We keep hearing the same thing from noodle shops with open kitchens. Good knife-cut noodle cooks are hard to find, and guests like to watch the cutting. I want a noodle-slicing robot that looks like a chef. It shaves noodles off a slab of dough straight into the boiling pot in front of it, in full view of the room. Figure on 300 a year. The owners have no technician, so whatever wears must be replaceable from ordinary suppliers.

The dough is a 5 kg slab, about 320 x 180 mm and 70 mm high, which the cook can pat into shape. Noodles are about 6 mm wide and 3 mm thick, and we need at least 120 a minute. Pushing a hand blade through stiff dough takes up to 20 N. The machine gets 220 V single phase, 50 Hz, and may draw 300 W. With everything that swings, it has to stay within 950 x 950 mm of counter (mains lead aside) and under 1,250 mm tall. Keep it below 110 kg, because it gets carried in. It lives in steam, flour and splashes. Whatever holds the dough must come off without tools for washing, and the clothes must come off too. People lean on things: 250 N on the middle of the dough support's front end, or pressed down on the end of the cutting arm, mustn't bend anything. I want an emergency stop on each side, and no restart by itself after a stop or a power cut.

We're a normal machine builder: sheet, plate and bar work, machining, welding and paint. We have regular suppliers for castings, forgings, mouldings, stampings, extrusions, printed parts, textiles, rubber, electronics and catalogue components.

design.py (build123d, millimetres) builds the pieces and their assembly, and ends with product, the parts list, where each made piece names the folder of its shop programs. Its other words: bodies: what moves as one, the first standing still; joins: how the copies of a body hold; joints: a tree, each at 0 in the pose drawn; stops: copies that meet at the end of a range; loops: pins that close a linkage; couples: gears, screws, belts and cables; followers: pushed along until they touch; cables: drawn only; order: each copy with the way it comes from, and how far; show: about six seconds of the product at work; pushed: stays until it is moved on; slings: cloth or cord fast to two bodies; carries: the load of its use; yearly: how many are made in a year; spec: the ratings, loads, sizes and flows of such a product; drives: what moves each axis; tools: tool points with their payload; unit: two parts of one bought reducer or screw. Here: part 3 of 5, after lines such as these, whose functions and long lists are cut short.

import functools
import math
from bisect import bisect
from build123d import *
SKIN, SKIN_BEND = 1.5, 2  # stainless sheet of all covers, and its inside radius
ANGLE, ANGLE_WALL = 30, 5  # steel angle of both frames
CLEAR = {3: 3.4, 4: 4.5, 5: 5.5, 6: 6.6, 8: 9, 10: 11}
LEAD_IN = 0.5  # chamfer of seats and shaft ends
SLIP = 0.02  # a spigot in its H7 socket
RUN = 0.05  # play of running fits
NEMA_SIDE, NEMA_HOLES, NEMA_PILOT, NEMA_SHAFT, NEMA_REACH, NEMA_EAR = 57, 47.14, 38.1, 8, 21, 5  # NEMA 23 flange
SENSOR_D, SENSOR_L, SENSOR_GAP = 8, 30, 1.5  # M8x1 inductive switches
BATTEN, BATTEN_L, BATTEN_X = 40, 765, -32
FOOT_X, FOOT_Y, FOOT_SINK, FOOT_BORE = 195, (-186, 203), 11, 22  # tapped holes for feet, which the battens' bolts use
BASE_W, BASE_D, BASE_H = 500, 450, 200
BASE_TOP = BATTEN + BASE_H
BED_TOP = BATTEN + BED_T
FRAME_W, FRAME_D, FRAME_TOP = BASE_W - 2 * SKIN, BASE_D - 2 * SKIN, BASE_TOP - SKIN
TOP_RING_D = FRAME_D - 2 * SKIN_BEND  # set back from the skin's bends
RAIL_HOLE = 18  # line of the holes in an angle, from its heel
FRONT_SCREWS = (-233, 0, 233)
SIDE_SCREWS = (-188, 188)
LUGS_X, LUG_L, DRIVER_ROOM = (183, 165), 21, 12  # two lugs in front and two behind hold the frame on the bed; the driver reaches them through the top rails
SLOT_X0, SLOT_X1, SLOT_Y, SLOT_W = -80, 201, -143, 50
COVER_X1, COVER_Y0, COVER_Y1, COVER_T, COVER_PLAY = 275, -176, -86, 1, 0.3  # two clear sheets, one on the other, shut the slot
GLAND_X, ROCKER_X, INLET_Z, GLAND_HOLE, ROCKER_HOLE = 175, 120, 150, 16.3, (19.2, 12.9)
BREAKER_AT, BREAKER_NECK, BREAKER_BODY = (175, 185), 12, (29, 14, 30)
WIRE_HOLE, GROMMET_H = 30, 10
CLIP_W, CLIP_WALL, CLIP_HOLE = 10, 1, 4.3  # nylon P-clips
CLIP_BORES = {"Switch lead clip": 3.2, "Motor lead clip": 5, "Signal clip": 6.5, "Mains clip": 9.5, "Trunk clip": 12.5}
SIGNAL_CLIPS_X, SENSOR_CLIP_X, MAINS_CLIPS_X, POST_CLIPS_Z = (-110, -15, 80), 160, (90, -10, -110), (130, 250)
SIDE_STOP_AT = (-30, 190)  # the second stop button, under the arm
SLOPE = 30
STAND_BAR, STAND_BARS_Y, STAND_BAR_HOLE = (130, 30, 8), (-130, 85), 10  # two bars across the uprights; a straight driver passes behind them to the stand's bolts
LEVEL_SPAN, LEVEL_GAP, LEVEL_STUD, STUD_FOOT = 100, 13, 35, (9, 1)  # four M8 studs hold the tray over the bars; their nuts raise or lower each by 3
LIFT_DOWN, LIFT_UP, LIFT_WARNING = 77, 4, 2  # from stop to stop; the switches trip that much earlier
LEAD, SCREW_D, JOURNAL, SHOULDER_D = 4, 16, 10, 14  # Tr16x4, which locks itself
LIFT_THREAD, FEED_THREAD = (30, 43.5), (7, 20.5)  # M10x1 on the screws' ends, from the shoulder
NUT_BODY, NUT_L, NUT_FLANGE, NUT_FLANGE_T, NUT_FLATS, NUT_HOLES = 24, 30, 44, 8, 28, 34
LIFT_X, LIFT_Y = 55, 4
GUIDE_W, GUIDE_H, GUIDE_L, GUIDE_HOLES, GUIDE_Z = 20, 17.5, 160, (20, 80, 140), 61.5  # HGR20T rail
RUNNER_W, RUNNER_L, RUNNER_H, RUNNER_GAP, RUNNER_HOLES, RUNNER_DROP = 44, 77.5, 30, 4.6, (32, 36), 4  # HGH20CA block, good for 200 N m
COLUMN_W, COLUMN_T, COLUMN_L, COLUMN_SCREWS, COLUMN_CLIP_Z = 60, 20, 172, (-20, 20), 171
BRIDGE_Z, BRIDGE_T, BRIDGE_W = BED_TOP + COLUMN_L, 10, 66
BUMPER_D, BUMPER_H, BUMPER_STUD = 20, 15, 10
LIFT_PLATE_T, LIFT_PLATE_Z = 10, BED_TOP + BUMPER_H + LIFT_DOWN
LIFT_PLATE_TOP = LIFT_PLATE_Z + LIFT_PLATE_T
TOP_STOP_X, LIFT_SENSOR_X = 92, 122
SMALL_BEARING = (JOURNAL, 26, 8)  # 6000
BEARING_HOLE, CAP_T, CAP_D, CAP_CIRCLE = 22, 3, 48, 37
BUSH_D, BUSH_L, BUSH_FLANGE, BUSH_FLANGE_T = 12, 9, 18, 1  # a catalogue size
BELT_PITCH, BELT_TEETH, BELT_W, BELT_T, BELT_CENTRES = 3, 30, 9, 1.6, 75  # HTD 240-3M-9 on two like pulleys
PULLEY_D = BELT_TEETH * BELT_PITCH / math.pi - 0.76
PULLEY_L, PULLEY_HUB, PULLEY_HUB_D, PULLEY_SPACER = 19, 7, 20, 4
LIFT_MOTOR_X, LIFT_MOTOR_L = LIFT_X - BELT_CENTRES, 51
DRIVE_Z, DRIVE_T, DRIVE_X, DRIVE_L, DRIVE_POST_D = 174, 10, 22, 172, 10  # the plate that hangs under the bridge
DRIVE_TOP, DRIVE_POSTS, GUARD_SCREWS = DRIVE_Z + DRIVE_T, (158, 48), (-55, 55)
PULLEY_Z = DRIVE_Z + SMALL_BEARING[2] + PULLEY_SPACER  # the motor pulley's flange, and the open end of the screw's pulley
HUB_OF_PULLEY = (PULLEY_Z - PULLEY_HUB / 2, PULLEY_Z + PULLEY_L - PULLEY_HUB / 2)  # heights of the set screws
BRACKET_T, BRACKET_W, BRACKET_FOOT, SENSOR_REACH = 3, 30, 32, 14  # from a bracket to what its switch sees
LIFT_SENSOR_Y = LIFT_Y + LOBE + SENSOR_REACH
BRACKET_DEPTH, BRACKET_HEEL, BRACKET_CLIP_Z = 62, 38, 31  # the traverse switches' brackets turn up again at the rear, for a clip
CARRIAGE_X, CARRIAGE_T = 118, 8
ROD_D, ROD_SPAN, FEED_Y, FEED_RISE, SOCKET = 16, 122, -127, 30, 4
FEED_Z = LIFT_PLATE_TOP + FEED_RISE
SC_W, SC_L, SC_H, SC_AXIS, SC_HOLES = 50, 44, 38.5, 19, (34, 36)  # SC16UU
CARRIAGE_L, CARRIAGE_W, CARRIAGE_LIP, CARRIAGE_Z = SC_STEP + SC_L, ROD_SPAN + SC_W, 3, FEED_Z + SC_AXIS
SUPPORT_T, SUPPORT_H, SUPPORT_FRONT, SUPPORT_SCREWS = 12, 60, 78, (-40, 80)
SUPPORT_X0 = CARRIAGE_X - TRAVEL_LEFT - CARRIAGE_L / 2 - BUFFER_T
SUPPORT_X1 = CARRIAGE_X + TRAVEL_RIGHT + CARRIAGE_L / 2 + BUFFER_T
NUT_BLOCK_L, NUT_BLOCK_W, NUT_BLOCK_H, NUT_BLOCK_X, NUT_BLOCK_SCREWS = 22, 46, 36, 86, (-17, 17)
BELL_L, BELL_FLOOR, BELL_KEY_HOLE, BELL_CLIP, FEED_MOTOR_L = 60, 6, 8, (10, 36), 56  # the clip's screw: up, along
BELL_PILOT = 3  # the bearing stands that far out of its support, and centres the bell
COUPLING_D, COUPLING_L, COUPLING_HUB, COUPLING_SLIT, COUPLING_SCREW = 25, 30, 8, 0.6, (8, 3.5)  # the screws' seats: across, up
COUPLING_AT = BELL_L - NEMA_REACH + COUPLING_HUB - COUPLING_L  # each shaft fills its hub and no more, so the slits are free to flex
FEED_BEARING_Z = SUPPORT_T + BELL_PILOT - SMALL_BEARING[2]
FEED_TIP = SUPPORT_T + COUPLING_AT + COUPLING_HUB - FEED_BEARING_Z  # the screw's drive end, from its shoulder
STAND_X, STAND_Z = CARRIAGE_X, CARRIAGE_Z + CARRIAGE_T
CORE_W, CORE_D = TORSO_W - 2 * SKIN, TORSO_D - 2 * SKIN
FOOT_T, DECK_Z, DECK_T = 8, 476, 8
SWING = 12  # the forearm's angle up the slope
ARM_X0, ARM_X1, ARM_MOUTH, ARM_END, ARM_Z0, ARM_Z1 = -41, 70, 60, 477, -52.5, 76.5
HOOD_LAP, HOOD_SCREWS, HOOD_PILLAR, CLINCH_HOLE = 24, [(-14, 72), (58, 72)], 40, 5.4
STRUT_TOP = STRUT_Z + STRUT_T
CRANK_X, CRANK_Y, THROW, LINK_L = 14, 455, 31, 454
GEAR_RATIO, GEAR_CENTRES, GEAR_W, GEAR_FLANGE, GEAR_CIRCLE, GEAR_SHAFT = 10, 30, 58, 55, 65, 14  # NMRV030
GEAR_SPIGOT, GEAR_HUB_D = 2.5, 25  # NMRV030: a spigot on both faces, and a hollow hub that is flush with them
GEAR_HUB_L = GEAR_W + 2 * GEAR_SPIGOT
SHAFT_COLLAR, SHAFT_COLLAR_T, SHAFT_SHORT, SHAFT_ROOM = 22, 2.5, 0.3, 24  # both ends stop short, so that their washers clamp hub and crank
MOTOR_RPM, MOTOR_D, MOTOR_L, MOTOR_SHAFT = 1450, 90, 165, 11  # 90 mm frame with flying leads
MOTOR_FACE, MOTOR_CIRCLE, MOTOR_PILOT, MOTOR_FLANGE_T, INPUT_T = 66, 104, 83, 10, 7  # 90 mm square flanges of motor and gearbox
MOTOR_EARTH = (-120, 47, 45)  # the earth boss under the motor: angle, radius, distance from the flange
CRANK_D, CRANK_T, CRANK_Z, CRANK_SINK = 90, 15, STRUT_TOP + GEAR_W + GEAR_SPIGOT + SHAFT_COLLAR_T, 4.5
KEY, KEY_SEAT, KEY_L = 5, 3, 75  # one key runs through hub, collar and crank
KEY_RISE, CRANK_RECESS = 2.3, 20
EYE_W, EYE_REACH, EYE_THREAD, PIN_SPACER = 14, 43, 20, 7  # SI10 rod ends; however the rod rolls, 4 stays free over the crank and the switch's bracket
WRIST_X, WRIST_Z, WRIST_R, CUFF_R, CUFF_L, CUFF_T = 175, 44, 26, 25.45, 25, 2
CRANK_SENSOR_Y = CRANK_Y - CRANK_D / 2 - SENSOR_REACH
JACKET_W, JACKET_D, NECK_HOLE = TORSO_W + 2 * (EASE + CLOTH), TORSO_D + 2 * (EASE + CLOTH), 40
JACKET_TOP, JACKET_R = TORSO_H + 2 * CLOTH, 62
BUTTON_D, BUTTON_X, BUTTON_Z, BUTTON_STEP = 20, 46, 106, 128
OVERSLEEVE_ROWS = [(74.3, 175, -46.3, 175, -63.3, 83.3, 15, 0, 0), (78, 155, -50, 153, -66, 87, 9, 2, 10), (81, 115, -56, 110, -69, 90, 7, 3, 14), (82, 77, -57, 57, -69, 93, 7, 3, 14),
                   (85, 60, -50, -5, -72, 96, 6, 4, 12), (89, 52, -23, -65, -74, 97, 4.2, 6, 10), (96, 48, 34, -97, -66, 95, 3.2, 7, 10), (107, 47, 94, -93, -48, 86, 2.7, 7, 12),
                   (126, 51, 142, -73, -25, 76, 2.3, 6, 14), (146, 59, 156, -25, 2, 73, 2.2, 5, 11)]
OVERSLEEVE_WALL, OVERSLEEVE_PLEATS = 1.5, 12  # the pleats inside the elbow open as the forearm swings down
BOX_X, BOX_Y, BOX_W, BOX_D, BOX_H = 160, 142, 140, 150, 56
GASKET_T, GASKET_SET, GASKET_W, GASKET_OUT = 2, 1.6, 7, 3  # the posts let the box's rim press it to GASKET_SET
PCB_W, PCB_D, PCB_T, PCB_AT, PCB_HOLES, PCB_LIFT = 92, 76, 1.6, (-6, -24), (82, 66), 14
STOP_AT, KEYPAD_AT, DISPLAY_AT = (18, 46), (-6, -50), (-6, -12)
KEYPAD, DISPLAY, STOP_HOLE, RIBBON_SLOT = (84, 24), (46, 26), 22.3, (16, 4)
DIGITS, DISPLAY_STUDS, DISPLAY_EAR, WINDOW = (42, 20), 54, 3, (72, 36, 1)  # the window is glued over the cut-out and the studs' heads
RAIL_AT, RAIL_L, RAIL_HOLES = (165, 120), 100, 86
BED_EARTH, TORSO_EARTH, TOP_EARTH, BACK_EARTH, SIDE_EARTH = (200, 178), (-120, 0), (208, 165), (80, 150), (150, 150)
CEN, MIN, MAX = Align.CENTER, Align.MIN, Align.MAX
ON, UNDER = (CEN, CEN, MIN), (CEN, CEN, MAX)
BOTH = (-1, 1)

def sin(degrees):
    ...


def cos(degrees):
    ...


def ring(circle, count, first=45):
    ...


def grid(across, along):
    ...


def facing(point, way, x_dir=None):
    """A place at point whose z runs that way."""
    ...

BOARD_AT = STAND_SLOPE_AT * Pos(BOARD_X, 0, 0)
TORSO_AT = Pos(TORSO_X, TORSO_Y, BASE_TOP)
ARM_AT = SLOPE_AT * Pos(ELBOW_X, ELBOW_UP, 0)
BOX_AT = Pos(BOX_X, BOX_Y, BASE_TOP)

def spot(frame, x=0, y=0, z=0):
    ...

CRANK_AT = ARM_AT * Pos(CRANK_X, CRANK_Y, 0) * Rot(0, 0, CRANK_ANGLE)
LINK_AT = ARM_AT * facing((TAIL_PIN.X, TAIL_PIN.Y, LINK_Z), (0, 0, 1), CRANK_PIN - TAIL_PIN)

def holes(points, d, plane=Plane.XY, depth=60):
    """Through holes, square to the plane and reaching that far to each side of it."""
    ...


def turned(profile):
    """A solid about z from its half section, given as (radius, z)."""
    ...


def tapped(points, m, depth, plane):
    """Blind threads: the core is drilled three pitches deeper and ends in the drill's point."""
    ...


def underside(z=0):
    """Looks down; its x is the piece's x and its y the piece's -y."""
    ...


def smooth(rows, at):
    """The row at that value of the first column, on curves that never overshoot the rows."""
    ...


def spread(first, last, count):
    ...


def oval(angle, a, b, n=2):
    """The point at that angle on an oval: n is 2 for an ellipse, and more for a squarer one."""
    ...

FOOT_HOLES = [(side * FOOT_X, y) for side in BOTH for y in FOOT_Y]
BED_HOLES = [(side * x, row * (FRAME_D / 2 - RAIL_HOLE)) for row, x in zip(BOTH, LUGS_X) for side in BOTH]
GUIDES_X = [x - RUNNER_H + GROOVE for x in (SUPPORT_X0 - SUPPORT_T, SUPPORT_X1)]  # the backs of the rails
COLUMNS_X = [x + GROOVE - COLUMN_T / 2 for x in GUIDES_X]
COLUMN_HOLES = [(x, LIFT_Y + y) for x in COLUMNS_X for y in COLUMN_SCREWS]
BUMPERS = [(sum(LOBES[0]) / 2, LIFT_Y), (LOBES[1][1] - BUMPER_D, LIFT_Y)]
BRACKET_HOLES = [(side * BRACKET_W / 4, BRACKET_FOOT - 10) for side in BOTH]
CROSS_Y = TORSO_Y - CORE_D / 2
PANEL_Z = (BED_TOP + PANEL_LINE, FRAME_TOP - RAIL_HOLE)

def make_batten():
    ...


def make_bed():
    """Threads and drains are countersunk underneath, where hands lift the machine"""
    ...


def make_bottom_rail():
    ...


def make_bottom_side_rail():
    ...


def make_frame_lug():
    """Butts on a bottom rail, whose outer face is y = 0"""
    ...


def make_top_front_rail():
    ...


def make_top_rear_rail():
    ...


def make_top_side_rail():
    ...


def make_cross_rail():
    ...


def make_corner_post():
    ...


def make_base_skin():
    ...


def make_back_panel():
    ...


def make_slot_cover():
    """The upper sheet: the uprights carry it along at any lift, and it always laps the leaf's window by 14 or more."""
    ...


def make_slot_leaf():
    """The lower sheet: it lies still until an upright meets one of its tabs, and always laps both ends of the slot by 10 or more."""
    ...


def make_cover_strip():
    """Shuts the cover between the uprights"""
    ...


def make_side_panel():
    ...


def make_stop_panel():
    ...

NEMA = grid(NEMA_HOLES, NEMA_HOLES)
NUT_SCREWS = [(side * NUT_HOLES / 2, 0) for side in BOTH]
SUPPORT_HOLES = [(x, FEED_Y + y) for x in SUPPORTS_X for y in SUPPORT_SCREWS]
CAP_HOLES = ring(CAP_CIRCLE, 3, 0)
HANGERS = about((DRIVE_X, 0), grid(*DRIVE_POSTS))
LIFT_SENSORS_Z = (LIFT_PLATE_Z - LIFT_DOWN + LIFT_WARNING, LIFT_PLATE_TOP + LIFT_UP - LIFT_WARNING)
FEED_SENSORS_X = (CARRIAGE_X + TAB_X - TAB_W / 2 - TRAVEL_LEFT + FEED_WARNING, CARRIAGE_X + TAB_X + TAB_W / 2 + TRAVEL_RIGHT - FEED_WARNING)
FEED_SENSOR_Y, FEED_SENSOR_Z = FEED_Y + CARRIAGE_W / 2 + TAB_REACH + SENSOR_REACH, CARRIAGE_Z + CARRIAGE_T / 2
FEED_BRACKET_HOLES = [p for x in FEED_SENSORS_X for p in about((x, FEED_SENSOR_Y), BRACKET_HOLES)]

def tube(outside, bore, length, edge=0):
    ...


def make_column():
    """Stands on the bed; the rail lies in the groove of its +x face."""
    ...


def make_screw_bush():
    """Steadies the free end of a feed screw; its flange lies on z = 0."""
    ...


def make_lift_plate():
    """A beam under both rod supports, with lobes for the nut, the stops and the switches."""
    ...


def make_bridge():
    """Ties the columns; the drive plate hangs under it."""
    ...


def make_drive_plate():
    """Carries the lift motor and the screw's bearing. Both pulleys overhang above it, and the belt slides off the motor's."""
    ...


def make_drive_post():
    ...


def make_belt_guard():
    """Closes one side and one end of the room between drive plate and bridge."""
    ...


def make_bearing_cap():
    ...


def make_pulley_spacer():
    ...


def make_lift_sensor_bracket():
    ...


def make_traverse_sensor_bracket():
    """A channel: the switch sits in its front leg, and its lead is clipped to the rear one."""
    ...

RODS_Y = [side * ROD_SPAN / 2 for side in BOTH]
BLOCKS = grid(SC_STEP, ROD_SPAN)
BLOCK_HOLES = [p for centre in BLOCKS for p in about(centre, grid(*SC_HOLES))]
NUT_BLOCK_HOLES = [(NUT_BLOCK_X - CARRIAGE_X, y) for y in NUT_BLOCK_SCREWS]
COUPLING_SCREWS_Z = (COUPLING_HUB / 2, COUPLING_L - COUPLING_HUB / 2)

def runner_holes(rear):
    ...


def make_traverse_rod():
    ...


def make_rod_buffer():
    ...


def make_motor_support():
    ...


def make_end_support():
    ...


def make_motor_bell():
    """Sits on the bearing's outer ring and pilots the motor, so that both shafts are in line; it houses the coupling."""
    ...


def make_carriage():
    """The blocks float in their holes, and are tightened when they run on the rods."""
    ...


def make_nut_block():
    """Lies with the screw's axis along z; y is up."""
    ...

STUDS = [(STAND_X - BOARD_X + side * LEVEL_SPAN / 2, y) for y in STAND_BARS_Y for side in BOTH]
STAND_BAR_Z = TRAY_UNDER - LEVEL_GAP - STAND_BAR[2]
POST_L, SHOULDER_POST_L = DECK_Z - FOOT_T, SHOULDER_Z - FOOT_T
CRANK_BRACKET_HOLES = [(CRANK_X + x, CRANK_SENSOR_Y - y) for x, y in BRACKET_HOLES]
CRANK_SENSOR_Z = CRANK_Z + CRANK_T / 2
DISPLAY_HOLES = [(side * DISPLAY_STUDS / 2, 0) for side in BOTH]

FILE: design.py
def oversleeve_grid(wall):
    """Rings of points from the upper arm to the wrist, each from the underside round to it again."""
    cuff = CUFF_R + CUFF_T
    inner, outer = (spot(Rot(0, 0, SWING), WRIST_X, side * cuff)[:2] for side in (1, -1))
    rows = [(k, *row) for k, row in enumerate([*OVERSLEEVE_ROWS, (*inner, *outer, WRIST_Z - cuff, WRIST_Z + cuff, 2, 0, 0)])]
    for k in spread(0, len(rows) - 1, 6 * OVERSLEEVE_PLEATS + 1):
        _, x0, y0, x1, y1, z0, z1, full, gather, pleat = smooth(rows, k)
        middle, across = Vector(x0 + x1, y0 + y1, z0 + z1) / 2, Vector(x1 - x0, y1 - y0) / 2
        points = []
        for angle in range(-90, 275, 5):
            creases = 0.45 * sin(9 * angle + 35 * k) + 0.7 * sin(3 * angle - 290 * k + 50 * sin(2 * angle + 70 * k))
            pleats = sin(180 * OVERSLEEVE_PLEATS * k / (len(rows) - 1)) ** 2
            fold = gather * creases * (0.5 + 0.5 * cos(angle)) ** 0.5 + pleat * pleats * (0.5 - 0.5 * cos(angle)) - wall
            u, w = oval(angle, across.length + fold, (z1 - z0) / 2 + fold, full)
            points.append(middle + across.normalized() * u + Vector(0, 0, w))
        yield points


def make_oversleeve():
    """Gathered cloth from the upper arm round the elbow to the wrist, with its seam underneath; it is slack all through the stroke."""
    skins = [Face.make_surface_from_array_of_points(list(oversleeve_grid(wall)), tol=0.15, min_deg=3) for wall in (0, OVERSLEEVE_WALL)]
    rims = [[edge for edge in skin.edges().sort_by(Axis.X) if edge.is_closed] for skin in skins]
    hems = [Face.make_surface_from_curves(outside, inside) for outside, inside in zip(*rims)]
    with BuildPart() as part:
        add(Solid(Shell([*skins, *hems])).fix())
    return part.part


def make_button():
    with BuildPart() as part:
        add(turned([(0, 0), (BUTTON_D / 2 - 1, 0), (BUTTON_D / 2, 1), (BUTTON_D / 2, 2.6), (BUTTON_D / 2 - 1, 3.6), (BUTTON_D / 2 - 2.5, 3.6), (BUTTON_D / 2 - 3.5, 2.4), (0, 2.4)]))
        holes(grid(4, 4), 1.8)
    return part.part


# ---------------------------------------------------------------- standard parts
# Heads: diameter, height, key.
CAP_HEADS = {3: (5.5, 3, 2.5), 4: (7, 4, 3), 5: (8.5, 5, 4), 6: (10, 6, 5), 8: (13, 8, 6)}
BUTTON_HEADS = {4: (7.6, 2.2, 2.5), 5: (9.5, 2.75, 3), 6: (10.5, 3.3, 4), 8: (14, 4.4, 5), 10: (17.5, 5.5, 6)}
SUNK_HEADS = {5: (11.2, 3.1, 3), 6: (13.44, 3.72, 4)}
PAN_HEADS = {3: (5.6, 2.4), 3.5: (6.6, 2.9), 5: (9.5, 3.7)}


@functools.cache
def screw(kind, m, length):
    """ISO 4762 cap, ISO 7380 button, ISO 10642 sunk, ISO 7045 pan, ISO 4026 set, and tapping screws."""
    r, tip = m / 2, min(0.12 * m, 0.6)
    shank = [(0, -length), (0.3, -length), (r, 0.8 * m - length)] if kind == "tapping" else [(0, -length), (r - tip, -length), (r, tip - length)]
    key = None
    if kind == "cap":
        d, top, key = CAP_HEADS[m]
        head = [(r, 0), (d / 2, 0), (d / 2, 0.9 * top), (d / 2 - 0.1 * top, top)]
    elif kind == "button":
        d, top, key = BUTTON_HEADS[m]
        head = [(r, 0), (d / 2, 0), (d / 2, 0.15 * top), (0.45 * d, 0.4 * top), (0.34 * d, 0.75 * top), (0.2 * d, top)]
    elif kind == "sunk":
        (d, sunk, key), top = SUNK_HEADS[m], 0
        head = [(r, -sunk), (d / 2, 0)]
    elif kind == "set":
        top, key, head = 0, m / 2, [(r, 0)]
    else:
        d, top = PAN_HEADS[m]
        head = [(r, 0), (d / 2, 0), (d / 2, 0.45 * top), (0.43 * d, 0.78 * top), (0.3 * d, top)]
    with BuildPart() as part:
        add(turned([*shank, *head, (0, top)]))
        with BuildSketch(Plane.XY.offset(top)):
            if key:
                RegularPolygon(key / 2, 6, major_radius=False)
            else:
                Rectangle(m, 0.2 * m)
                Rectangle(0.2 * m, m)
        extrude(amount=-0.4 * m, mode=Mode.SUBTRACT)
    return part.part


@functools.cache
def nut(m, flats, height):
    with BuildPart() as part:
        with BuildSketch():
            RegularPolygon(flats / 2, 6, major_radius=False)
        extrude(amount=height)
        edge = 0.06 * flats
        add(turned([(m / 2, 0), (flats / 2, 0), (0.58 * flats, edge), (0.58 * flats, height - edge), (flats / 2, height), (m / 2, height)]), mode=Mode.INTERSECT)
    return part.part


def hex_bolt(m, length, flats, height):
    """ISO 4017."""
    with BuildPart() as part:
        add(nut(m, flats, height))
        add(turned([(0, -length), (m / 2 - 0.6, -length), (m / 2, 0.6 - length), (m / 2, height), (0, height)]))
    return part.part


def make_levelling_stud():
    """ISO 13918 PT; its foot is welded to z = 0."""
    with BuildPart() as part:
        add(turned([(0, 0), (STUD_FOOT[0] / 2, 0), (STUD_FOOT[0] / 2, STUD_FOOT[1]), (4, STUD_FOOT[1]), (4, LEVEL_STUD - 0.6), (3.4, LEVEL_STUD), (0, LEVEL_STUD)]))
    return part.part


def make_wing_nut():
    """DIN 315 M8; it stands on z = 0."""
    with BuildPart() as part:
        add(turned([(4, 0), (8, 0), (6.5, 10), (4, 10)]))
        with BuildSketch(Plane.XZ):
            Polygon((5, 1), (7, 1), (19.5, 13), (19.5, 20), (13, 20), (5, 9), align=None)
            mirror(about=Plane.YZ)
        extrude(amount=1.5, both=True)
    return part.part


def make_hood_pillar():
    """A hexagon spacer with an M8 stud below and an M8 thread above."""
    with BuildPart() as part:
        with BuildSketch():
            RegularPolygon(13 / 2, 6, major_radius=False)
        extrude(amount=HOOD_PILLAR)
        Cylinder(4, 14, align=UNDER)
        tapped([(0, 0)], 8, 14, Plane.XY.offset(HOOD_PILLAR))
    return part.part


def make_clinch_nut():
    """Its shank is pressed into the sheet that lies under z = 0."""
    with BuildPart() as part:
        add(turned([(2, -0.9), (CLINCH_HOLE / 2, -0.9), (CLINCH_HOLE / 2, 0), (3.95, 0), (3.95, 2), (2, 2)]))
    return part.part


def dowel(d, length):
    """ISO 2338."""
    with BuildPart() as part:
        Cylinder(d / 2, length, align=ON)
        chamfer(part.edges().filter_by(GeomType.CIRCLE), d / 10)
    return part.part


@functools.cache
def lock_nut(m, flats, height, top):
    """ISO 10511, with its nylon ring."""
    with BuildPart() as part:
        add(nut(m, flats, height))
        add(turned([(m / 2, height), (0.47 * flats, height), (0.47 * flats, top - 0.5), (0.4 * flats, top), (m / 2, top)]))
    return part.part


def bearing_ring(size, inner):
    bore, outside, width = size
    race = bore + 0.32 * (outside - bore)
    return tube(race, bore, width) if inner else tube(outside, race + 0.2, width)


def nema_body(length):
    """A 57 mm stepper behind its flange, which lies on z = 0."""
    with BuildPart() as part:
        with BuildSketch():
            RectangleRounded(NEMA_SIDE - 0.6, NEMA_SIDE - 0.6, 4)
        extrude(amount=-length)
        with BuildSketch(Plane.XY.offset(-NEMA_EAR)):
            with Locations(*grid(NEMA_SIDE, NEMA_SIDE)):
                RectangleRounded(21, 21, 5)
        extrude(amount=-length, mode=Mode.SUBTRACT)
        Cylinder(NEMA_PILOT / 2, 1.6, align=ON)
        holes(NEMA, 5)
        holes([(0, 0)], NEMA_SHAFT + RUN, depth=length - 6)
        holes([(0, 0)], 30 + 0.5, Plane.XY.offset(-length / 2), length / 2 - 12)
    return part.part


def nema_rotor(length):
    with BuildPart() as part:
        with Locations((0, 0, NEMA_REACH)):
            Cylinder(NEMA_SHAFT / 2, NEMA_REACH + length - 6.1, align=UNDER)
        with Locations((0, 0, -length / 2)):
            Cylinder(15, length - 24.2)
        with Locations((NEMA_SHAFT / 2 - 0.5, 0, NEMA_REACH)):
            Box(1, NEMA_SHAFT, 16, align=(MIN, CEN, MAX), mode=Mode.SUBTRACT)
    return part.part


def screw_body(foot, tip):
    """A feed screw's half section, from the tip in its bush to the shoulder that touches only its bearing's inner ring."""
    r = JOURNAL / 2
    return [(0, tip), (r - LEAD_IN, tip), (r - RUN / 2, tip + LEAD_IN), (r - RUN / 2, foot), (SCREW_D / 2, foot), (SCREW_D / 2, -2), (SHOULDER_D / 2, -2), (SHOULDER_D / 2, 0), (r, 0)]


def make_lift_screw():
    """Tr16x4 with machined ends; z = 0 is the shoulder under its bearing."""
    with BuildPart() as part:
        top = LIFT_THREAD[1]
        add(turned([*screw_body(BED_TOP + BUSH_FLANGE_T + 0.5 - DRIVE_Z, BATTEN + 1 - DRIVE_Z), (JOURNAL / 2, top - LEAD_IN), (JOURNAL / 2 - LEAD_IN, top), (0, top)]))
        with Locations((JOURNAL / 2 - 0.5, 0, HUB_OF_PULLEY[1] - DRIVE_Z)):
            Box(1, JOURNAL, 5, align=(MIN, CEN, CEN), mode=Mode.SUBTRACT)
    return part.part


def make_traverse_screw():
    """Tr16x8 with machined ends; z = 0 is the shoulder at its bearing, and the drive end points to +z."""
    with BuildPart() as part:
        far = SUPPORT_X0 - FEED_BEARING_Z - SUPPORT_X1
        add(turned([*screw_body(far + BUSH_FLANGE_T + 0.5, far - BUSH_L), (JOURNAL / 2, FEED_THREAD[1]), (NEMA_SHAFT / 2, FEED_THREAD[1]), (NEMA_SHAFT / 2, FEED_TIP - LEAD_IN),
                    (NEMA_SHAFT / 2 - LEAD_IN, FEED_TIP), (0, FEED_TIP)]))
    return part.part


def make_feed_nut():
    """Bronze; its flange bears on z = 0 and its body points to +z."""
    with BuildPart() as part:
        with BuildSketch():
            Circle(NUT_FLANGE / 2)
            Rectangle(NUT_FLANGE, NUT_FLATS, mode=Mode.INTERSECT)
        extrude(amount=-NUT_FLANGE_T)
        Cylinder(NUT_BODY / 2, NUT_L - NUT_FLANGE_T, align=ON)
        holes([(0, 0)], SCREW_D + 0.1)
        holes(NUT_SCREWS, 5)
    return part.part

def guide_section(play):
    """The rail's head and waist, with its back on x = 0."""
    side = [(0, GUIDE_W / 2), (6, GUIDE_W / 2), (8, GUIDE_W / 2 - 2.5), (11, GUIDE_W / 2 - 2.5), (13, GUIDE_W / 2), (GUIDE_H - 1.5, GUIDE_W / 2), (GUIDE_H + play, GUIDE_W / 2 - 1.5)]
    with BuildSketch() as sketch:
        Polygon(*[(x, -y - play) for x, y in side], *[(x, y + play) for x, y in side[::-1]], align=None)
    return sketch.sketch


def make_guide_rail():
    with BuildPart() as part:
        extrude(guide_section(0), GUIDE_L, dir=(0, 0, 1))
        tapped([(0, z) for z in GUIDE_HOLES], 6, 10, Plane(origin=(0, 0, 0), x_dir=(0, -1, 0), z_dir=(-1, 0, 0)))
    return part.part


def make_guide_block():
    """Round its rail, with a return cap and a wiper at each end; its mounting face looks to +x."""
    with BuildPart() as part:
        with Locations((RUNNER_GAP, 0)):
            Box(RUNNER_H - RUNNER_GAP, RUNNER_W, RUNNER_HOLES[1] + 14.5, align=(MIN, CEN, CEN))
            Box(RUNNER_H - RUNNER_GAP - 0.5, RUNNER_W - 1, RUNNER_L, align=(MIN, CEN, CEN))
        extrude(guide_section(RUN / 2), RUNNER_L, both=True, mode=Mode.SUBTRACT)
        tapped(grid(*RUNNER_HOLES), 5, 6, Plane.YZ.offset(RUNNER_H))
    return part.part


def make_bumper():
    """A rubber cylinder on an M6 stud."""
    with BuildPart() as part:
        Cylinder(BUMPER_D / 2, BUMPER_H, align=ON)
        fillet(part.edges().sort_by(Axis.Z)[-1], 2)
        Cylinder(3, BUMPER_STUD, align=UNDER)
    return part.part


def make_bushing_block():
    """Its mounting face is up, and the rod runs along x through the origin."""
    with BuildPart() as part:
        with BuildSketch(Plane.YZ):
            low = SC_AXIS - SC_H
            Polygon((-SC_W / 2, SC_AXIS), (-SC_W / 2, low + 6), (-16, low + 6), (-10, low), (10, low), (16, low + 6), (SC_W / 2, low + 6), (SC_W / 2, SC_AXIS), align=None)
        extrude(amount=SC_L / 2, both=True)
        holes([(0, 0)], ROD_D + RUN, Plane.YZ)
        tapped(grid(*SC_HOLES), 5, 12, Plane.XY.offset(SC_AXIS))
    return part.part


def pulley(bore):
    """HTD 3M with one flange, beside its hub; its teeth are not drawn, and the set screw's thread points to +x."""
    with BuildPart() as part:
        hub, r, inside = PULLEY_HUB_D / 2, PULLEY_D / 2, bore / 2 + 0.01
        add(turned([(inside, 0), (hub, 0), (hub, PULLEY_HUB), (r + 2.5, PULLEY_HUB), (r + 2.5, PULLEY_HUB + 1), (r, PULLEY_HUB + 1), (r, PULLEY_L - LEAD_IN), (r - LEAD_IN, PULLEY_L),
                    (inside, PULLEY_L)]))
        holes([(0, PULLEY_HUB / 2)], 4, Plane.YZ.offset(hub), hub)
    return part.part


def make_belt():
    with BuildPart() as part:
        with BuildSketch():
            with Locations((-BELT_CENTRES / 2, 0)):
                SlotCenterToCenter(BELT_CENTRES, PULLEY_D + 2 * BELT_T)
                SlotCenterToCenter(BELT_CENTRES, PULLEY_D, mode=Mode.SUBTRACT)
        extrude(amount=BELT_W)
    return part.part


def make_coupling():
    """Each hub is slit, with its clamp screw across the slit; between the hubs the bore is relieved."""
    with BuildPart() as part:
        add(tube(COUPLING_D, NEMA_SHAFT, COUPLING_L, 0.5))
        holes([(0, 0)], NEMA_SHAFT + 1, Plane.XY.offset(COUPLING_L / 2), COUPLING_L / 2 - COUPLING_HUB)
        first = COUPLING_HUB + COUPLING_SLIT / 2
        for k, z in enumerate(spread(first, COUPLING_L - first, 4)):
            with Locations(Pos(0, 0, z) * Rot(0, 0, 120 * k) * Pos(-2, 0, 0)):
                Box(COUPLING_D, COUPLING_D, COUPLING_SLIT, align=(MIN, CEN, CEN), mode=Mode.SUBTRACT)
        with Locations(*[(0, 0, z) for z in COUPLING_SCREWS_Z]):
            Box(COUPLING_D, 1, COUPLING_HUB, align=(MIN, CEN, CEN), mode=Mode.SUBTRACT)
        screws = [(COUPLING_SCREW[0], z) for z in COUPLING_SCREWS_Z]
        holes(screws, 3, Plane.XZ)
        holes(screws, CLEAR[3], Plane.XZ.offset(-COUPLING_D), COUPLING_D)
        holes(screws, 6, Plane.XZ.offset(-COUPLING_D), COUPLING_D - COUPLING_SCREW[1])
    return part.part


def make_sensor():
    """Its sensing face is on z = 0 and looks down."""
    with BuildPart() as part:
        Cylinder(SENSOR_D / 2, SENSOR_L, align=ON)
        chamfer(part.edges().filter_by(GeomType.CIRCLE), LEAD_IN)
    return part.part


WORM_AXIS = Plane(origin=(0, GEAR_CENTRES, GEAR_W / 2), x_dir=(0, 1, 0), z_dir=(1, 0, 0))
WHEEL_D, WORM_D = 42, 17
EARTH_BOSS = Rot(0, 0, MOTOR_EARTH[0]) * facing((MOTOR_EARTH[1], 0, MOTOR_EARTH[2]), (1, 0, 0))


def make_gearbox():
    """Stands on its output face; the worm runs along x to the motor's flange."""
    with BuildPart() as part:
        with BuildSketch():
            with Locations((0, -40)):
                RectangleRounded(80, 80, 10, align=(CEN, MIN))
        extrude(amount=GEAR_W)
        with Locations(WORM_AXIS.offset(-40).location):
            Cylinder(24, 40 + MOTOR_FACE, align=ON)
        with BuildSketch(WORM_AXIS.offset(MOTOR_FACE)):
            RectangleRounded(MOTOR_D, MOTOR_D, 6)
        extrude(amount=-INPUT_T)
        with Locations((0, 0, GEAR_W / 2)):
            Cylinder(GEAR_FLANGE / 2, GEAR_HUB_L)
        holes([(0, 0)], GEAR_HUB_D + RUN, depth=GEAR_HUB_L)
        holes([(0, 0)], WHEEL_D + 2, Plane.XY.offset(GEAR_W / 2), 10.1)
        holes([(0, 0)], WORM_D + RUN, WORM_AXIS.offset(MOTOR_FACE), MOTOR_FACE + 34)
        holes([(0, 0)], MOTOR_PILOT + RUN, WORM_AXIS.offset(MOTOR_FACE), 3)
        tapped(ring(GEAR_CIRCLE, 4), 6, 11, underside())
    return part.part


def make_worm_wheel():
    """On its hollow hub, whose keyway points to +x."""
    with BuildPart() as part:
        with Locations((0, 0, GEAR_W / 2)):
            Cylinder(GEAR_HUB_D / 2, GEAR_HUB_L)
            Cylinder(WHEEL_D / 2, 20)
            Cylinder(GEAR_SHAFT / 2, GEAR_HUB_L, mode=Mode.SUBTRACT)
            Box(GEAR_SHAFT / 2 + KEY_RISE, KEY, GEAR_HUB_L, align=(MIN, CEN, CEN), mode=Mode.SUBTRACT)
    return part.part


def make_worm():
    """Hollow for the motor's shaft; z = 0 is the motor's flange face."""
    with BuildPart() as part:
        with Locations((0, 0, -3.2)):
            Cylinder(WORM_D / 2, MOTOR_FACE + 30.7, align=UNDER)
        holes([(0, 0)], MOTOR_SHAFT + SLIP, depth=32)
        with Locations((0, 0, -32)):
            Box(MOTOR_SHAFT / 2 + 1.8, 4, 32, align=(MIN, CEN, MIN), mode=Mode.SUBTRACT)
    return part.part


def make_swing_motor():
    """Stands on its square flange, with ribs along the stator and a cowl over the fan."""
    with BuildPart() as part:
        r = MOTOR_D / 2
        add(turned([(0, -2), (MOTOR_PILOT / 2, -2), (MOTOR_PILOT / 2, 0), (r - 3, 0), (r - 3, MOTOR_L - 35), (r, MOTOR_L - 35), (r, MOTOR_L - 6), (r - 6, MOTOR_L), (0, MOTOR_L)]))
        with BuildSketch():
            RectangleRounded(MOTOR_D, MOTOR_D, 6)
        extrude(amount=MOTOR_FLANGE_T)
        with Locations(*[(x, y, MOTOR_FLANGE_T) for x, y in ring(MOTOR_CIRCLE, 4)]):
            Cylinder(CAP_HEADS[6][0] / 2, CAP_HEADS[6][1], align=ON)  # heads of the bolts into the gearbox
        with BuildSketch(Plane.XY.offset(22)):
            with PolarLocations(r - 2, 24):
                Rectangle(3.6, 2.5)
        extrude(amount=MOTOR_L - 57)
        with Locations(EARTH_BOSS):
            Cylinder(6, 8, align=UNDER)
        tapped([(0, 0)], 5, 9, Plane(EARTH_BOSS))
        holes([(0, 0)], MOTOR_SHAFT + 4 + RUN, depth=MOTOR_L - 10)
        holes([(0, 0)], 45, Plane.XY.offset(75), 35.1)
    return part.part


def make_swing_rotor():
    with BuildPart() as part:
        r, journal = MOTOR_SHAFT / 2, MOTOR_SHAFT / 2 + 2
        add(turned([(0, -30), (r, -30), (r, 0), (journal, 0), (journal, 40), (22, 40), (22, 110), (journal, 110), (journal, MOTOR_L - 11), (0, MOTOR_L - 11)]))
        with Locations((0, 0, -28)):
            Box(r + 1.5, 3.98, 22, align=(MIN, CEN, MIN))
    return part.part


def make_key():
    with BuildPart() as part:
        Box(KEY, KEY, KEY_L, align=(MIN, CEN, MIN))
    return part.part


def make_rod_end():
    """SI10: the eye about z, the shank along +x."""
    with BuildPart() as part:
        Cylinder(14, 10.5)
        with Locations(Pos(11, 0, 0) * Rot(0, 90, 0)):
            Cone(5, 7.5, 8, align=ON)
            with Locations((0, 0, 8)):
                Cylinder(7.5, EYE_REACH - 19, align=ON)
        with BuildSketch(Plane.YZ.offset(EYE_REACH)):
            RegularPolygon(8.5, 6, major_radius=False)
        extrude(amount=-7)
        Sphere(9.5 + RUN / 2, mode=Mode.SUBTRACT)
        holes([(0, 0)], 10, Plane.YZ.offset(EYE_REACH), EYE_THREAD)
    return part.part


def make_rod_end_ball():
    with BuildPart() as part:
        Sphere(9.5)
        Box(20, 20, EYE_W, mode=Mode.INTERSECT)
        Hole(5 + RUN / 2)
    return part.part


# ---------------------------------------------------------------- bought electrics
def cased_unit(size, span, along_x=False):
    """A box with a flat ear for an M4 screw at each end."""
    with BuildPart() as part:
        wide, long, high = (size[1], size[0], size[2]) if along_x else size
        with Locations(Rot(0, 0, 90 * along_x)):
            Box(wide, long if long > span else span + 12, 1.5, align=ON)
            Box(wide, min(long, span - 10), high, align=ON)
            with Locations((0, 0, high)):
                Box(min(wide - 8, 14), min(long, span - 10) - 20, 9, align=ON)  # the terminal strip
        holes([(side * span / 2, 0) if along_x else (0, side * span / 2) for side in BOTH], CLEAR[4])
    return part.part


def make_din_rail():
    """EN 60715 top hat 35 x 7.5, along y."""
    with BuildPart() as part:
        with BuildSketch(Plane.XZ):
            Polygon((0, 0), (13.5, 0), (13.5, 6.5), (17.5, 6.5), (17.5, 7.5), (12.5, 7.5), (12.5, 1), (0, 1), align=None)
            mirror(about=Plane.YZ)
        extrude(amount=RAIL_L / 2, both=True)
        holes([(0, side * RAIL_HOLES / 2) for side in BOTH], CLEAR[4])
    return part.part


def rail_unit(width, half, high):
    """A modular device that clips round the rail's lips."""
    with BuildPart() as part:
        with BuildSketch(Plane.XZ):
            Polygon((0, 7.5), (17.5, 7.5), (17.5, 6.5), (15.5, 6.5), (15.5, 2.5), (half, 2.5), (half, 0.7 * high), (0.55 * half, 0.7 * high), (0.55 * half, high), (0, high), align=None)
            mirror(about=Plane.YZ)
        extrude(amount=width / 2, both=True)
    return part.part


def make_breaker():
    """Its body lies behind the panel, whose face is z = 0; the neck carries the reset button."""
    with BuildPart() as part:
        with Locations((0, 0, -SKIN)):
            Box(*BREAKER_BODY, align=UNDER)
        add(turned([(0, -SKIN), (BREAKER_NECK / 2, -SKIN), (BREAKER_NECK / 2, 8), (3.5, 8), (3.5, 13), (0, 13)]))
    return part.part


def make_toothed_washer():
    with BuildPart() as part:
        with BuildSketch():
            Circle(5)
            with PolarLocations(5, 10):
                Rectangle(2.4, 1, mode=Mode.SUBTRACT)
        extrude(amount=0.6)
        Hole(5.3 / 2)
    return part.part


def make_gland():
    with BuildPart() as part:
        add(turned([(4, -8), (8, -8), (8, 0), (7.6, 0), (7.6, 5.5), (10.6, 5.5), (10.6, 19), (10, 20), (7.6, 25), (4, 25)]))
        with BuildSketch():
            RegularPolygon(9.5, 6, major_radius=False)
            Circle(4, mode=Mode.SUBTRACT)
        extrude(amount=3.5)
    return part.part


def make_rocker():
    with BuildPart() as part:
        Box(21, 15, 2, align=ON)
        Box(19, 12.7, 11, align=UNDER)
        Box(7.8, 4.8, 17.1, align=UNDER)
        with BuildSketch(Plane.XZ):
            Polygon((-8.3, 2), (8.3, 2), (8.3, 5.1), (-8.3, 3), align=None)
            Polygon((-9.9, -SKIN), (-9.5, -7), (9.5, -7), (9.9, -SKIN), align=None)
        extrude(amount=5, both=True)
    return part.part


def make_grommet():
    """Its groove takes the skin, whose top is z = 0; the collar keeps water on the top from running in."""
    with BuildPart() as part:
        r = WIRE_HOLE / 2
        add(turned([(r - 2, GROMMET_H), (r, GROMMET_H), (r + 0.5, 2), (r + 2, 2), (r + 2.5, 0), (r, 0), (r, -SKIN), (r + 0.7, -SKIN), (r - 0.5, -SKIN - 3), (r - 2, -SKIN - 3)]))
    return part.part


def clip_loop(name):
    """The middle of a P-clip's loop, from its screw."""
    r = CLIP_BORES[name] / 2 + CLIP_WALL
    return r + CLIP_W / 2, 0, r


def cable_clip(name):
    """Lies on z = 0 with its screw at the origin; the leads run along y through its loop."""
    x, _, r = clip_loop(name)
    with BuildPart() as part:
        with BuildSketch(Plane.XZ):
            with Locations((x, 0)):
                Rectangle(x + CLIP_W / 2, 2 * CLIP_WALL, align=(MAX, MIN))
            with Locations((x, r)):
                Circle(r)
                Circle(r - CLIP_WALL, mode=Mode.SUBTRACT)
        extrude(amount=CLIP_W / 2, both=True)
        holes([(0, 0)], CLIP_HOLE)
    return part.part


def make_stop_button():
    """Latching mushroom with its contact block; the panel's face is z = 0."""
    with BuildPart() as part:
        add(turned([(0, -42), (10.5, -42), (10.5, -14), (11, -14), (11, 0), (14.5, 0), (14.5, 6), (9, 8), (9, 16), (19, 17), (20, 22), (17, 27), (8, 30), (0, 30)]))
    return part.part


def make_keypad():
    with BuildPart() as part:
        with BuildSketch():
            RectangleRounded(*KEYPAD, 3)
        extrude(amount=0.8)
        with BuildSketch(Plane.XY.offset(0.8)):
            with GridLocations(KEYPAD[0] / 4 - 1, 0, 4, 1):
                RectangleRounded(15, 15, 3)
        extrude(amount=0.6)
    return part.part


def make_display():
    """Its ears lie against the lid's underside, which is z = 0."""
    with BuildPart() as part:
        Box(*DIGITS, 1, align=ON)
        Box(*DISPLAY, 14, align=UNDER)
        Box(DISPLAY_STUDS + 8, DISPLAY[1], DISPLAY_EAR, align=UNDER)
        holes(DISPLAY_HOLES, CLEAR[3])
    return part.part


def make_display_stud():
    """Pressed in flush with the sheet's far face, which is z = 0."""
    with BuildPart() as part:
        add(turned([(0, 0), (1.5, 0), (1.5, 7.6), (1.1, 8), (0, 8)]))
    return part.part


def make_mains_plug():
    with BuildPart() as part:
        with BuildSketch():
            RectangleRounded(44, 70, 6)
        extrude(amount=32)
        with Locations((0, -10, 32), (0, 8, 32)):
            Cylinder(5, 2, align=ON)  # test and reset
        with Locations((-7, 35, 11), (7, 35, 11), (0, 35, 23)):
            Box(1.5, 18, 6.4, align=(CEN, MIN, CEN))
    return part.part


# ---------------------------------------------------------------- places
UP, DOWN, RIGHT, LEFT, FRONT, BACK = (0, 0, 1), (0, 0, -1), (1, 0, 0), (-1, 0, 0), (0, -1, 0), (0, 1, 0)
NORMAL, UPHILL = (0, -sin(SLOPE), cos(SLOPE)), (0, cos(SLOPE), sin(SLOPE))
BELOW = tuple(-v for v in NORMAL)
WORLD, FLIP = Location(), Rot(180, 0, 0)


def at(frame, points, z, way=UP):
    """Places at that height in a frame, each with its z along the way."""
    return [frame * facing((x, y, z), way) for x, y in points]


def sideways(x):
    """For a flat piece that stands across x: its x runs to the back, and its y up."""
    return Plane.YZ.offset(x).location


def rail_ring(length_y, z, flip):
    """Heels of a ring's front, right, back and left rail; the flat legs point inward."""
    reach = (length_y / 2, FRAME_W / 2)
    return [Rot(0, 0, 90 * k) * Pos(0, -reach[k % 2], z) * Rot(0, 180 * flip, 0) for k in range(4)]


def corner_places(width, depth, z):
    """Upright angles at the four corners, from the front left round to the back left."""
    return [Pos(i * width / 2, j * depth / 2, z) * Rot(0, 0, 90 * k) * facing((0, 0, 0), BACK, UP) for k, (i, j) in enumerate([(-1, -1), (1, -1), (1, 1), (-1, 1)])]


BOTTOM_RING, TOP_RING = rail_ring(FRAME_D, BED_TOP, False), rail_ring(TOP_RING_D, FRAME_TOP, True)
PANEL_FIXINGS = [*[facing((x, j * BASE_D / 2, PANEL_Z[0]), (0, j, 0)) for j in BOTH for x in FRONT_SCREWS],
                 *[facing((i * BASE_W / 2, y, z), (i, 0, 0)) for i in BOTH for y in SIDE_SCREWS for z in PANEL_Z]]
SHOULDER_POSTS = [TORSO_AT * place for place in corner_places(CORE_W, CORE_D, FOOT_T + SHOULDER_POST_L / 2)[::3]]
TORSO_POSTS = [TORSO_AT * place for place in corner_places(CORE_W, CORE_D, FOOT_T + POST_L / 2)[1:3]]
LIFT_AXIS, LIFT_MOTOR_AT = Pos(LIFT_X, LIFT_Y, 0), Pos(LIFT_MOTOR_X, LIFT_Y, DRIVE_Z)
SCREW_AXIS = LIFT_AXIS * Rot(0, 0, 90)
TOP_STOP_AT = Pos(TOP_STOP_X, LIFT_Y, 0)
DRIVE_LINE, GUARDS = Pos(0, LIFT_Y, 0), [Pos(DRIVE_X, LIFT_Y, DRIVE_Z) * Rot(0, 0, turn) for turn in (0, 180)]
MOTOR_END = facing((SUPPORT_X0, FEED_Y, FEED_Z), LEFT, FRONT)
FAR_END = facing((SUPPORT_X1, FEED_Y, FEED_Z), RIGHT, BACK)
REAR_ROD_ENDS = [end * Pos(y, 0, 0) * FLIP for end, y in zip((MOTOR_END, FAR_END), RODS_Y)]
FEED_MOTOR_AT, COUPLING_PLACE = MOTOR_END * Pos(0, 0, SUPPORT_T + BELL_L) * FLIP, MOTOR_END * Pos(0, 0, SUPPORT_T + COUPLING_AT)
NUT_BLOCK_AT = facing((NUT_BLOCK_X + NUT_BLOCK_L / 2, FEED_Y, FEED_Z), LEFT, FRONT)
CARRIAGE_AT, STAND_AT = Pos(CARRIAGE_X, FEED_Y, CARRIAGE_Z), Pos(STAND_X, SLOT_Y, STAND_Z)
GEARBOX_AT = ARM_AT * Pos(CRANK_X, CRANK_Y, STRUT_TOP)
MOTOR_AT = GEARBOX_AT * WORM_AXIS.offset(MOTOR_FACE).location
EYES = [LINK_AT, LINK_AT * Pos(LINK_L, 0, 0) * Rot(0, 0, 180)]
SET_SCREWS = [axis * facing((bore / 2 - 0.5 + 5, 0, z), RIGHT) for axis, bore, z in zip((Pos(LIFT_MOTOR_X, LIFT_Y, 0), SCREW_AXIS), (NEMA_SHAFT, JOURNAL), HUB_OF_PULLEY)]
SENSOR_FRONT = SENSOR_REACH - SENSOR_GAP  # from a switch's face to its bracket
# Each switch's face: lift low and high, traverse left and right, crank.
SENSORS = [*[facing((LIFT_SENSOR_X, LIFT_SENSOR_Y - SENSOR_FRONT, z), BACK) for z in LIFT_SENSORS_Z], *[facing((x, FEED_SENSOR_Y - SENSOR_FRONT, FEED_SENSOR_Z), BACK) for x in FEED_SENSORS_X],
           ARM_AT * facing((CRANK_X, CRANK_SENSOR_Y + SENSOR_FRONT, CRANK_SENSOR_Z), FRONT, RIGHT)]
RAIL_PLACE = Pos(*RAIL_AT, BED_TOP)
CONTACTOR_Y, TERMINAL_Y = -15, (17, 23.5, 30)
INLET = [facing((x, BASE_D / 2, z), BACK, RIGHT) for x, z in ((GLAND_X, INLET_Z), (ROCKER_X, INLET_Z), BREAKER_AT)]
# Earth screws: tapped into the bed and the torso's foot; with a nut through the top, the back and both sides; tapped into the swing motor.
EARTHS = [Pos(*BED_EARTH, BED_TOP), TORSO_AT * Pos(*TORSO_EARTH, FOOT_T), facing((*TOP_EARTH, FRAME_TOP), DOWN), facing((BACK_EARTH[0], FRAME_D / 2, BACK_EARTH[1]), FRONT),
          *[facing((side * FRAME_W / 2, *SIDE_EARTH), (-side, 0, 0)) for side in BOTH], MOTOR_AT * EARTH_BOSS]
LID = BOX_AT * Pos(0, 0, GASKET_SET + BOX_H)
STOPS = [LID * Pos(*STOP_AT), facing((-BASE_W / 2, *SIDE_STOP_AT), LEFT)]
PCB_PLACE = BOX_AT * Pos(*PCB_AT, PCB_LIFT - SKIN)
DISPLAY_PLACE = LID * Pos(*DISPLAY_AT)
SHAFT_AT = CRANK_AT * Pos(0, 0, CRANK_Z - SHAFT_COLLAR_T)
SHAFT_WASHERS = [CRANK_AT * Pos(0, 0, CRANK_Z + CRANK_T - CRANK_SINK), SHAFT_AT * Pos(0, 0, -GEAR_HUB_L) * FLIP]
LEVEL_NUTS = at(BOARD_AT, STUDS, STAND_BAR_Z + STAND_BAR[2]) + at(BOARD_AT, STUDS, STAND_BAR_Z, DOWN)
HOOD_AT = ARM_AT * Pos(0, 0, ARM_Z1)
# Cable clips, each with its x toward the loop. The three leads of the lift hang in loops, from a clip that rides on it to a clip on a column.
RAIL_CLIP_Z = FRAME_TOP - RAIL_HOLE
POST_CLIPS = [[post * facing((z - FOOT_T - SHOULDER_POST_L / 2, ANGLE_WALL, RAIL_HOLE), BACK, UP) for z in POST_CLIPS_Z] for post in SHOULDER_POSTS]
CLIPS = {"Switch lead clip": [*(facing((x, FEED_SENSOR_Y + BRACKET_DEPTH, LIFT_PLATE_TOP + BRACKET_CLIP_Z), BACK, LEFT) for x in FEED_SENSORS_X),
                              *(facing((x, LIFT_Y + COLUMN_W / 2, COLUMN_CLIP_Z), BACK, way) for x, way in zip(COLUMNS_X, (LEFT, RIGHT)))],
         "Motor lead clip": [MOTOR_END * Pos(0, 0, SUPPORT_T) * facing((-NEMA_SIDE / 2, *BELL_CLIP), LEFT, UP), facing((COLUMNS_X[0], LIFT_Y - COLUMN_W / 2, COLUMN_CLIP_Z), FRONT, LEFT)],
         "Trunk clip": [*(facing((x, CROSS_Y + ANGLE_WALL, RAIL_CLIP_Z), BACK, DOWN) for x in SIGNAL_CLIPS_X), *(facing((x, TOP_RING_D / 2 - ANGLE_WALL, RAIL_CLIP_Z), FRONT, DOWN) for x in MAINS_CLIPS_X)],
         "Signal clip": [facing((SENSOR_CLIP_X, CROSS_Y + ANGLE_WALL, RAIL_CLIP_Z), BACK, DOWN), *POST_CLIPS[0]],
         "Mains clip": POST_CLIPS[1]}
PLUG_AT = (-70, BASE_D / 2 + 150, 0)


def on_chest(x, z):
    """A place on the jacket's front, which curves back above the armpits."""
    start = JACKET_TOP - JACKET_R
    lean = math.degrees(max(z - start, 0) / JACKET_R)
    return TORSO_AT * Pos(x, JACKET_R - JACKET_D / 2, min(z, start)) * Rot(90 - lean, 0, 0) * Pos(0, 0, JACKET_R)


def copies(piece, places):
    return [place * piece for place in places]


if __name__ == "__main__":
    assembly = Compound(children=[
        *copies(make_batten(), [Pos(BATTEN_X, y, 0) for y in FOOT_Y]),  # Batten
        *copies(tube(16, 8.4, 1.6), at(WORLD, FOOT_HOLES, FOOT_SINK, DOWN)),  # Batten washer
        *copies(screw("cap", 8, 40), at(WORLD, FOOT_HOLES, FOOT_SINK - 1.6, DOWN)),  # Batten bolt
        Pos(0, 0, BATTEN) * make_bed(),  # Bed-1
        *copies(make_bottom_rail(), BOTTOM_RING[::2]),  # Bottom rail
        *copies(make_bottom_side_rail(), BOTTOM_RING[1::2]),  # Bottom side rail
        *copies(make_corner_post(), corner_places(FRAME_W, FRAME_D, (BED_TOP + FRAME_TOP) / 2)),  # Corner post
        TOP_RING[0] * make_top_front_rail(),  # Top front rail-1
        TOP_RING[2] * make_top_rear_rail(),  # Top rear rail-1
        *copies(make_top_side_rail(), TOP_RING[1::2]),  # Top side rail
        Pos(0, CROSS_Y, FRAME_TOP) * Rot(0, 180, 0) * make_cross_rail(),  # Cross rail-1
        *copies(make_frame_lug(), [rail * Pos(side * x, 0, 0) for rail, x in zip(BOTTOM_RING[::2], LUGS_X) for side in BOTH]),  # Frame lug
        *copies(screw("cap", 5, 12), at(WORLD, BED_HOLES, BED_TOP + ANGLE_WALL)),  # Bed screw
        Pos(0, 0, BATTEN) * make_base_skin(),  # Base skin-1
        Plane.XZ.offset(-BASE_D / 2).location * make_back_panel(),  # Back panel-1
        Pos(0, 0, BASE_TOP) * make_slot_leaf(),  # Slot leaf-1
        Pos(0, 0, BASE_TOP + COVER_T) * make_slot_cover(),  # Slot cover-1
        Pos(STAND_X, SLOT_Y, BASE_TOP + 2 * COVER_T) * make_cover_strip(),  # Cover strip-1
        Pos(0, 0, BATTEN) * sideways(-BASE_W / 2) * make_stop_panel(),  # Stop panel-1
        Pos(0, 0, BATTEN) * sideways(FRAME_W / 2) * make_side_panel(),  # Side panel-1
        *copies(tube(15, 5.3, 1.2), PANEL_FIXINGS),  # Panel washer
        *copies(screw("pan", 5, 8), [place * Pos(0, 0, 1.2) for place in PANEL_FIXINGS]),  # Panel screw

        *copies(make_column(), [Pos(x, LIFT_Y, BED_TOP) for x in COLUMNS_X]),  # Column
        *copies(screw("button", 8, 25), at(WORLD, COLUMN_HOLES, BATTEN, DOWN) + at(WORLD, COLUMN_HOLES, BRIDGE_Z + BRIDGE_T)),  # Column screw
        *copies(make_guide_rail(), [Pos(x, LIFT_Y, GUIDE_Z) for x in GUIDES_X]),  # Guide rail
        *copies(screw("cap", 6, 25), [facing((x - COLUMN_T / 2, LIFT_Y, GUIDE_Z + z), LEFT) for x in COLUMNS_X for z in GUIDE_HOLES]),  # Guide rail screw
        *copies(make_guide_block(), [Pos(x, LIFT_Y, FEED_Z - RUNNER_DROP) for x in GUIDES_X]),  # Guide block
        *copies(screw("button", 5, 16), at(MOTOR_END, runner_holes(-1), 0, DOWN) + at(FAR_END, runner_holes(1), SUPPORT_T)),  # Guide block screw
        *copies(make_bumper(), [Pos(x, y, BED_TOP) for x, y in BUMPERS]),  # Bumper
        *copies(make_screw_bush(), [LIFT_AXIS * Pos(0, 0, BED_TOP), FAR_END * FLIP]),  # Screw bush
        Pos(0, 0, LIFT_PLATE_Z) * make_lift_plate(),  # Lift plate-1
        TOP_STOP_AT * Pos(0, 0, DRIVE_Z - LIFT_UP - 5.3) * hex_bolt(8, 25, 13, 5.3),  # Top stop-1
        TOP_STOP_AT * Pos(0, 0, LIFT_PLATE_TOP) * nut(8, 13, 6.8),  # Top stop nut-1
        SCREW_AXIS * Pos(0, 0, DRIVE_Z) * make_lift_screw(),  # Lift screw-1
        SCREW_AXIS * Pos(0, 0, LIFT_PLATE_Z) * make_feed_nut(),  # Lift nut-1
        *copies(screw("cap", 5, 16), at(SCREW_AXIS, NUT_SCREWS, LIFT_PLATE_TOP)),  # Lift nut screw
        Pos(0, LIFT_Y, BRIDGE_Z) * make_bridge(),  # Bridge-1
        *copies(bearing_ring(SMALL_BEARING, True), [LIFT_AXIS * Pos(0, 0, DRIVE_Z), MOTOR_END * Pos(0, 0, FEED_BEARING_Z)]),  # Feed bearing inner
        *copies(bearing_ring(SMALL_BEARING, False), [LIFT_AXIS * Pos(0, 0, DRIVE_Z), MOTOR_END * Pos(0, 0, FEED_BEARING_Z)]),  # Feed bearing outer
        *copies(lock_nut(10, 16, 8.4, 11.4), [LIFT_AXIS * Pos(0, 0, PULLEY_Z + PULLEY_L), MOTOR_END * Pos(0, 0, SUPPORT_T + BELL_PILOT)]),  # Bearing nut
        Pos(0, LIFT_Y, DRIVE_Z) * make_drive_plate(),  # Drive plate-1
        *copies(make_drive_post(), at(DRIVE_LINE, HANGERS, DRIVE_TOP)),  # Drive post
        *copies(screw("button", 5, 20), at(DRIVE_LINE, HANGERS, DRIVE_Z, DOWN) + at(DRIVE_LINE, HANGERS, BRIDGE_Z + BRIDGE_T)),  # Drive screw

        *copies(make_belt_guard(), GUARDS),  # Belt guard
        *copies(screw("button", 4, 8), [guard * facing((x, -BRIDGE_W / 2 - SKIN, DRIVE_T / 2), FRONT) for guard in GUARDS for x in GUARD_SCREWS]),  # Guard screw
        LIFT_AXIS * Pos(0, 0, DRIVE_Z - CAP_T) * make_bearing_cap(),  # Bearing cap-1
        *copies(screw("button", 4, 12), at(LIFT_AXIS, CAP_HOLES, DRIVE_Z - CAP_T, DOWN)),  # Cap screw
        LIFT_MOTOR_AT * nema_body(LIFT_MOTOR_L),  # Lift motor-1
        LIFT_MOTOR_AT * nema_rotor(LIFT_MOTOR_L),  # Lift rotor-1
        *copies(screw("cap", 4, 25), at(LIFT_MOTOR_AT, NEMA, -NEMA_EAR, DOWN)),  # Lift motor screw
        *copies(tube(12, 4.3, 1), at(LIFT_MOTOR_AT, NEMA, DRIVE_T)),  # Lift motor washer
        *copies(lock_nut(4, 7, 3.2, 5), at(LIFT_MOTOR_AT, NEMA, DRIVE_T + 1)),  # Lift motor nut
        Pos(LIFT_MOTOR_X, LIFT_Y, PULLEY_Z - PULLEY_HUB) * pulley(NEMA_SHAFT),  # Motor pulley-1
        LIFT_AXIS * Pos(0, 0, PULLEY_Z - PULLEY_SPACER) * make_pulley_spacer(),  # Pulley spacer-1
        SCREW_AXIS * Pos(0, 0, PULLEY_Z + PULLEY_L) * FLIP * pulley(JOURNAL),  # Screw pulley-1
        *copies(screw("set", 4, 5), SET_SCREWS),  # Set screw
        Pos(LIFT_X, LIFT_Y, PULLEY_Z + 1.5) * make_belt(),  # Belt-1
        Pos(LIFT_SENSOR_X, LIFT_SENSOR_Y, BED_TOP) * make_lift_sensor_bracket(),  # Lift sensor bracket-1
        *copies(make_traverse_sensor_bracket(), [Pos(x, FEED_SENSOR_Y, LIFT_PLATE_TOP) for x in FEED_SENSORS_X]),  # Traverse sensor bracket
        *copies(screw("cap", 5, 12), at(Pos(LIFT_SENSOR_X, LIFT_SENSOR_Y, 0), BRACKET_HOLES, BED_TOP + BRACKET_T) + at(WORLD, FEED_BRACKET_HOLES, LIFT_PLATE_TOP + BRACKET_T)),  # Bracket screw
        *copies(screw("cap", 5, 12), at(ARM_AT, CRANK_BRACKET_HOLES, STRUT_TOP + BRACKET_T)),  # Bracket screw
        *copies(make_sensor(), SENSORS),  # Sensor
        *copies(nut(8, 13, 4), [place * Pos(0, 0, SENSOR_FRONT + BRACKET_T) for place in SENSORS] + [place * Pos(0, 0, SENSOR_FRONT) * FLIP for place in SENSORS]),  # Sensor nut

        MOTOR_END * make_motor_support(),  # Motor support-1
        FAR_END * make_end_support(),  # End support-1
        *copies(screw("cap", 6, 20), at(WORLD, SUPPORT_HOLES, LIFT_PLATE_Z, DOWN)),  # Support screw
        *copies(make_traverse_rod(), [MOTOR_END * Pos(y, 0, SOCKET) * FLIP for y in RODS_Y]),  # Traverse rod
        *copies(screw("sunk", 6, 20), [end * Pos(y, 0, SUPPORT_T) for end in (MOTOR_END, FAR_END) for y in RODS_Y]),  # Rod screw
        *copies(make_rod_buffer(), REAR_ROD_ENDS),  # Rod buffer
        MOTOR_END * Pos(0, 0, FEED_BEARING_Z) * make_traverse_screw(),  # Traverse screw-1
        COUPLING_PLACE * make_coupling(),  # Coupling-1
        *copies(screw("cap", 3, 10), [COUPLING_PLACE * facing((*COUPLING_SCREW, z), BACK) for z in COUPLING_SCREWS_Z]),  # Coupling screw
        MOTOR_END * Pos(0, 0, SUPPORT_T) * make_motor_bell(),  # Motor bell-1
        FEED_MOTOR_AT * nema_body(FEED_MOTOR_L),  # Traverse motor-1
        FEED_MOTOR_AT * nema_rotor(FEED_MOTOR_L),  # Traverse rotor-1
        *copies(screw("cap", 4, 75), at(FEED_MOTOR_AT, NEMA, -NEMA_EAR, DOWN)),  # Traverse motor screw
        CARRIAGE_AT * make_carriage(),  # Carriage-1
        *copies(make_bushing_block(), [CARRIAGE_AT * Pos(x, y, -SC_AXIS) for x, y in BLOCKS]),  # Bushing block
        *copies(screw("button", 5, 16), at(CARRIAGE_AT, BLOCK_HOLES + NUT_BLOCK_HOLES, CARRIAGE_T)),  # Carriage screw
        NUT_BLOCK_AT * make_nut_block(),  # Nut block-1
        NUT_BLOCK_AT * make_feed_nut(),  # Traverse nut-1
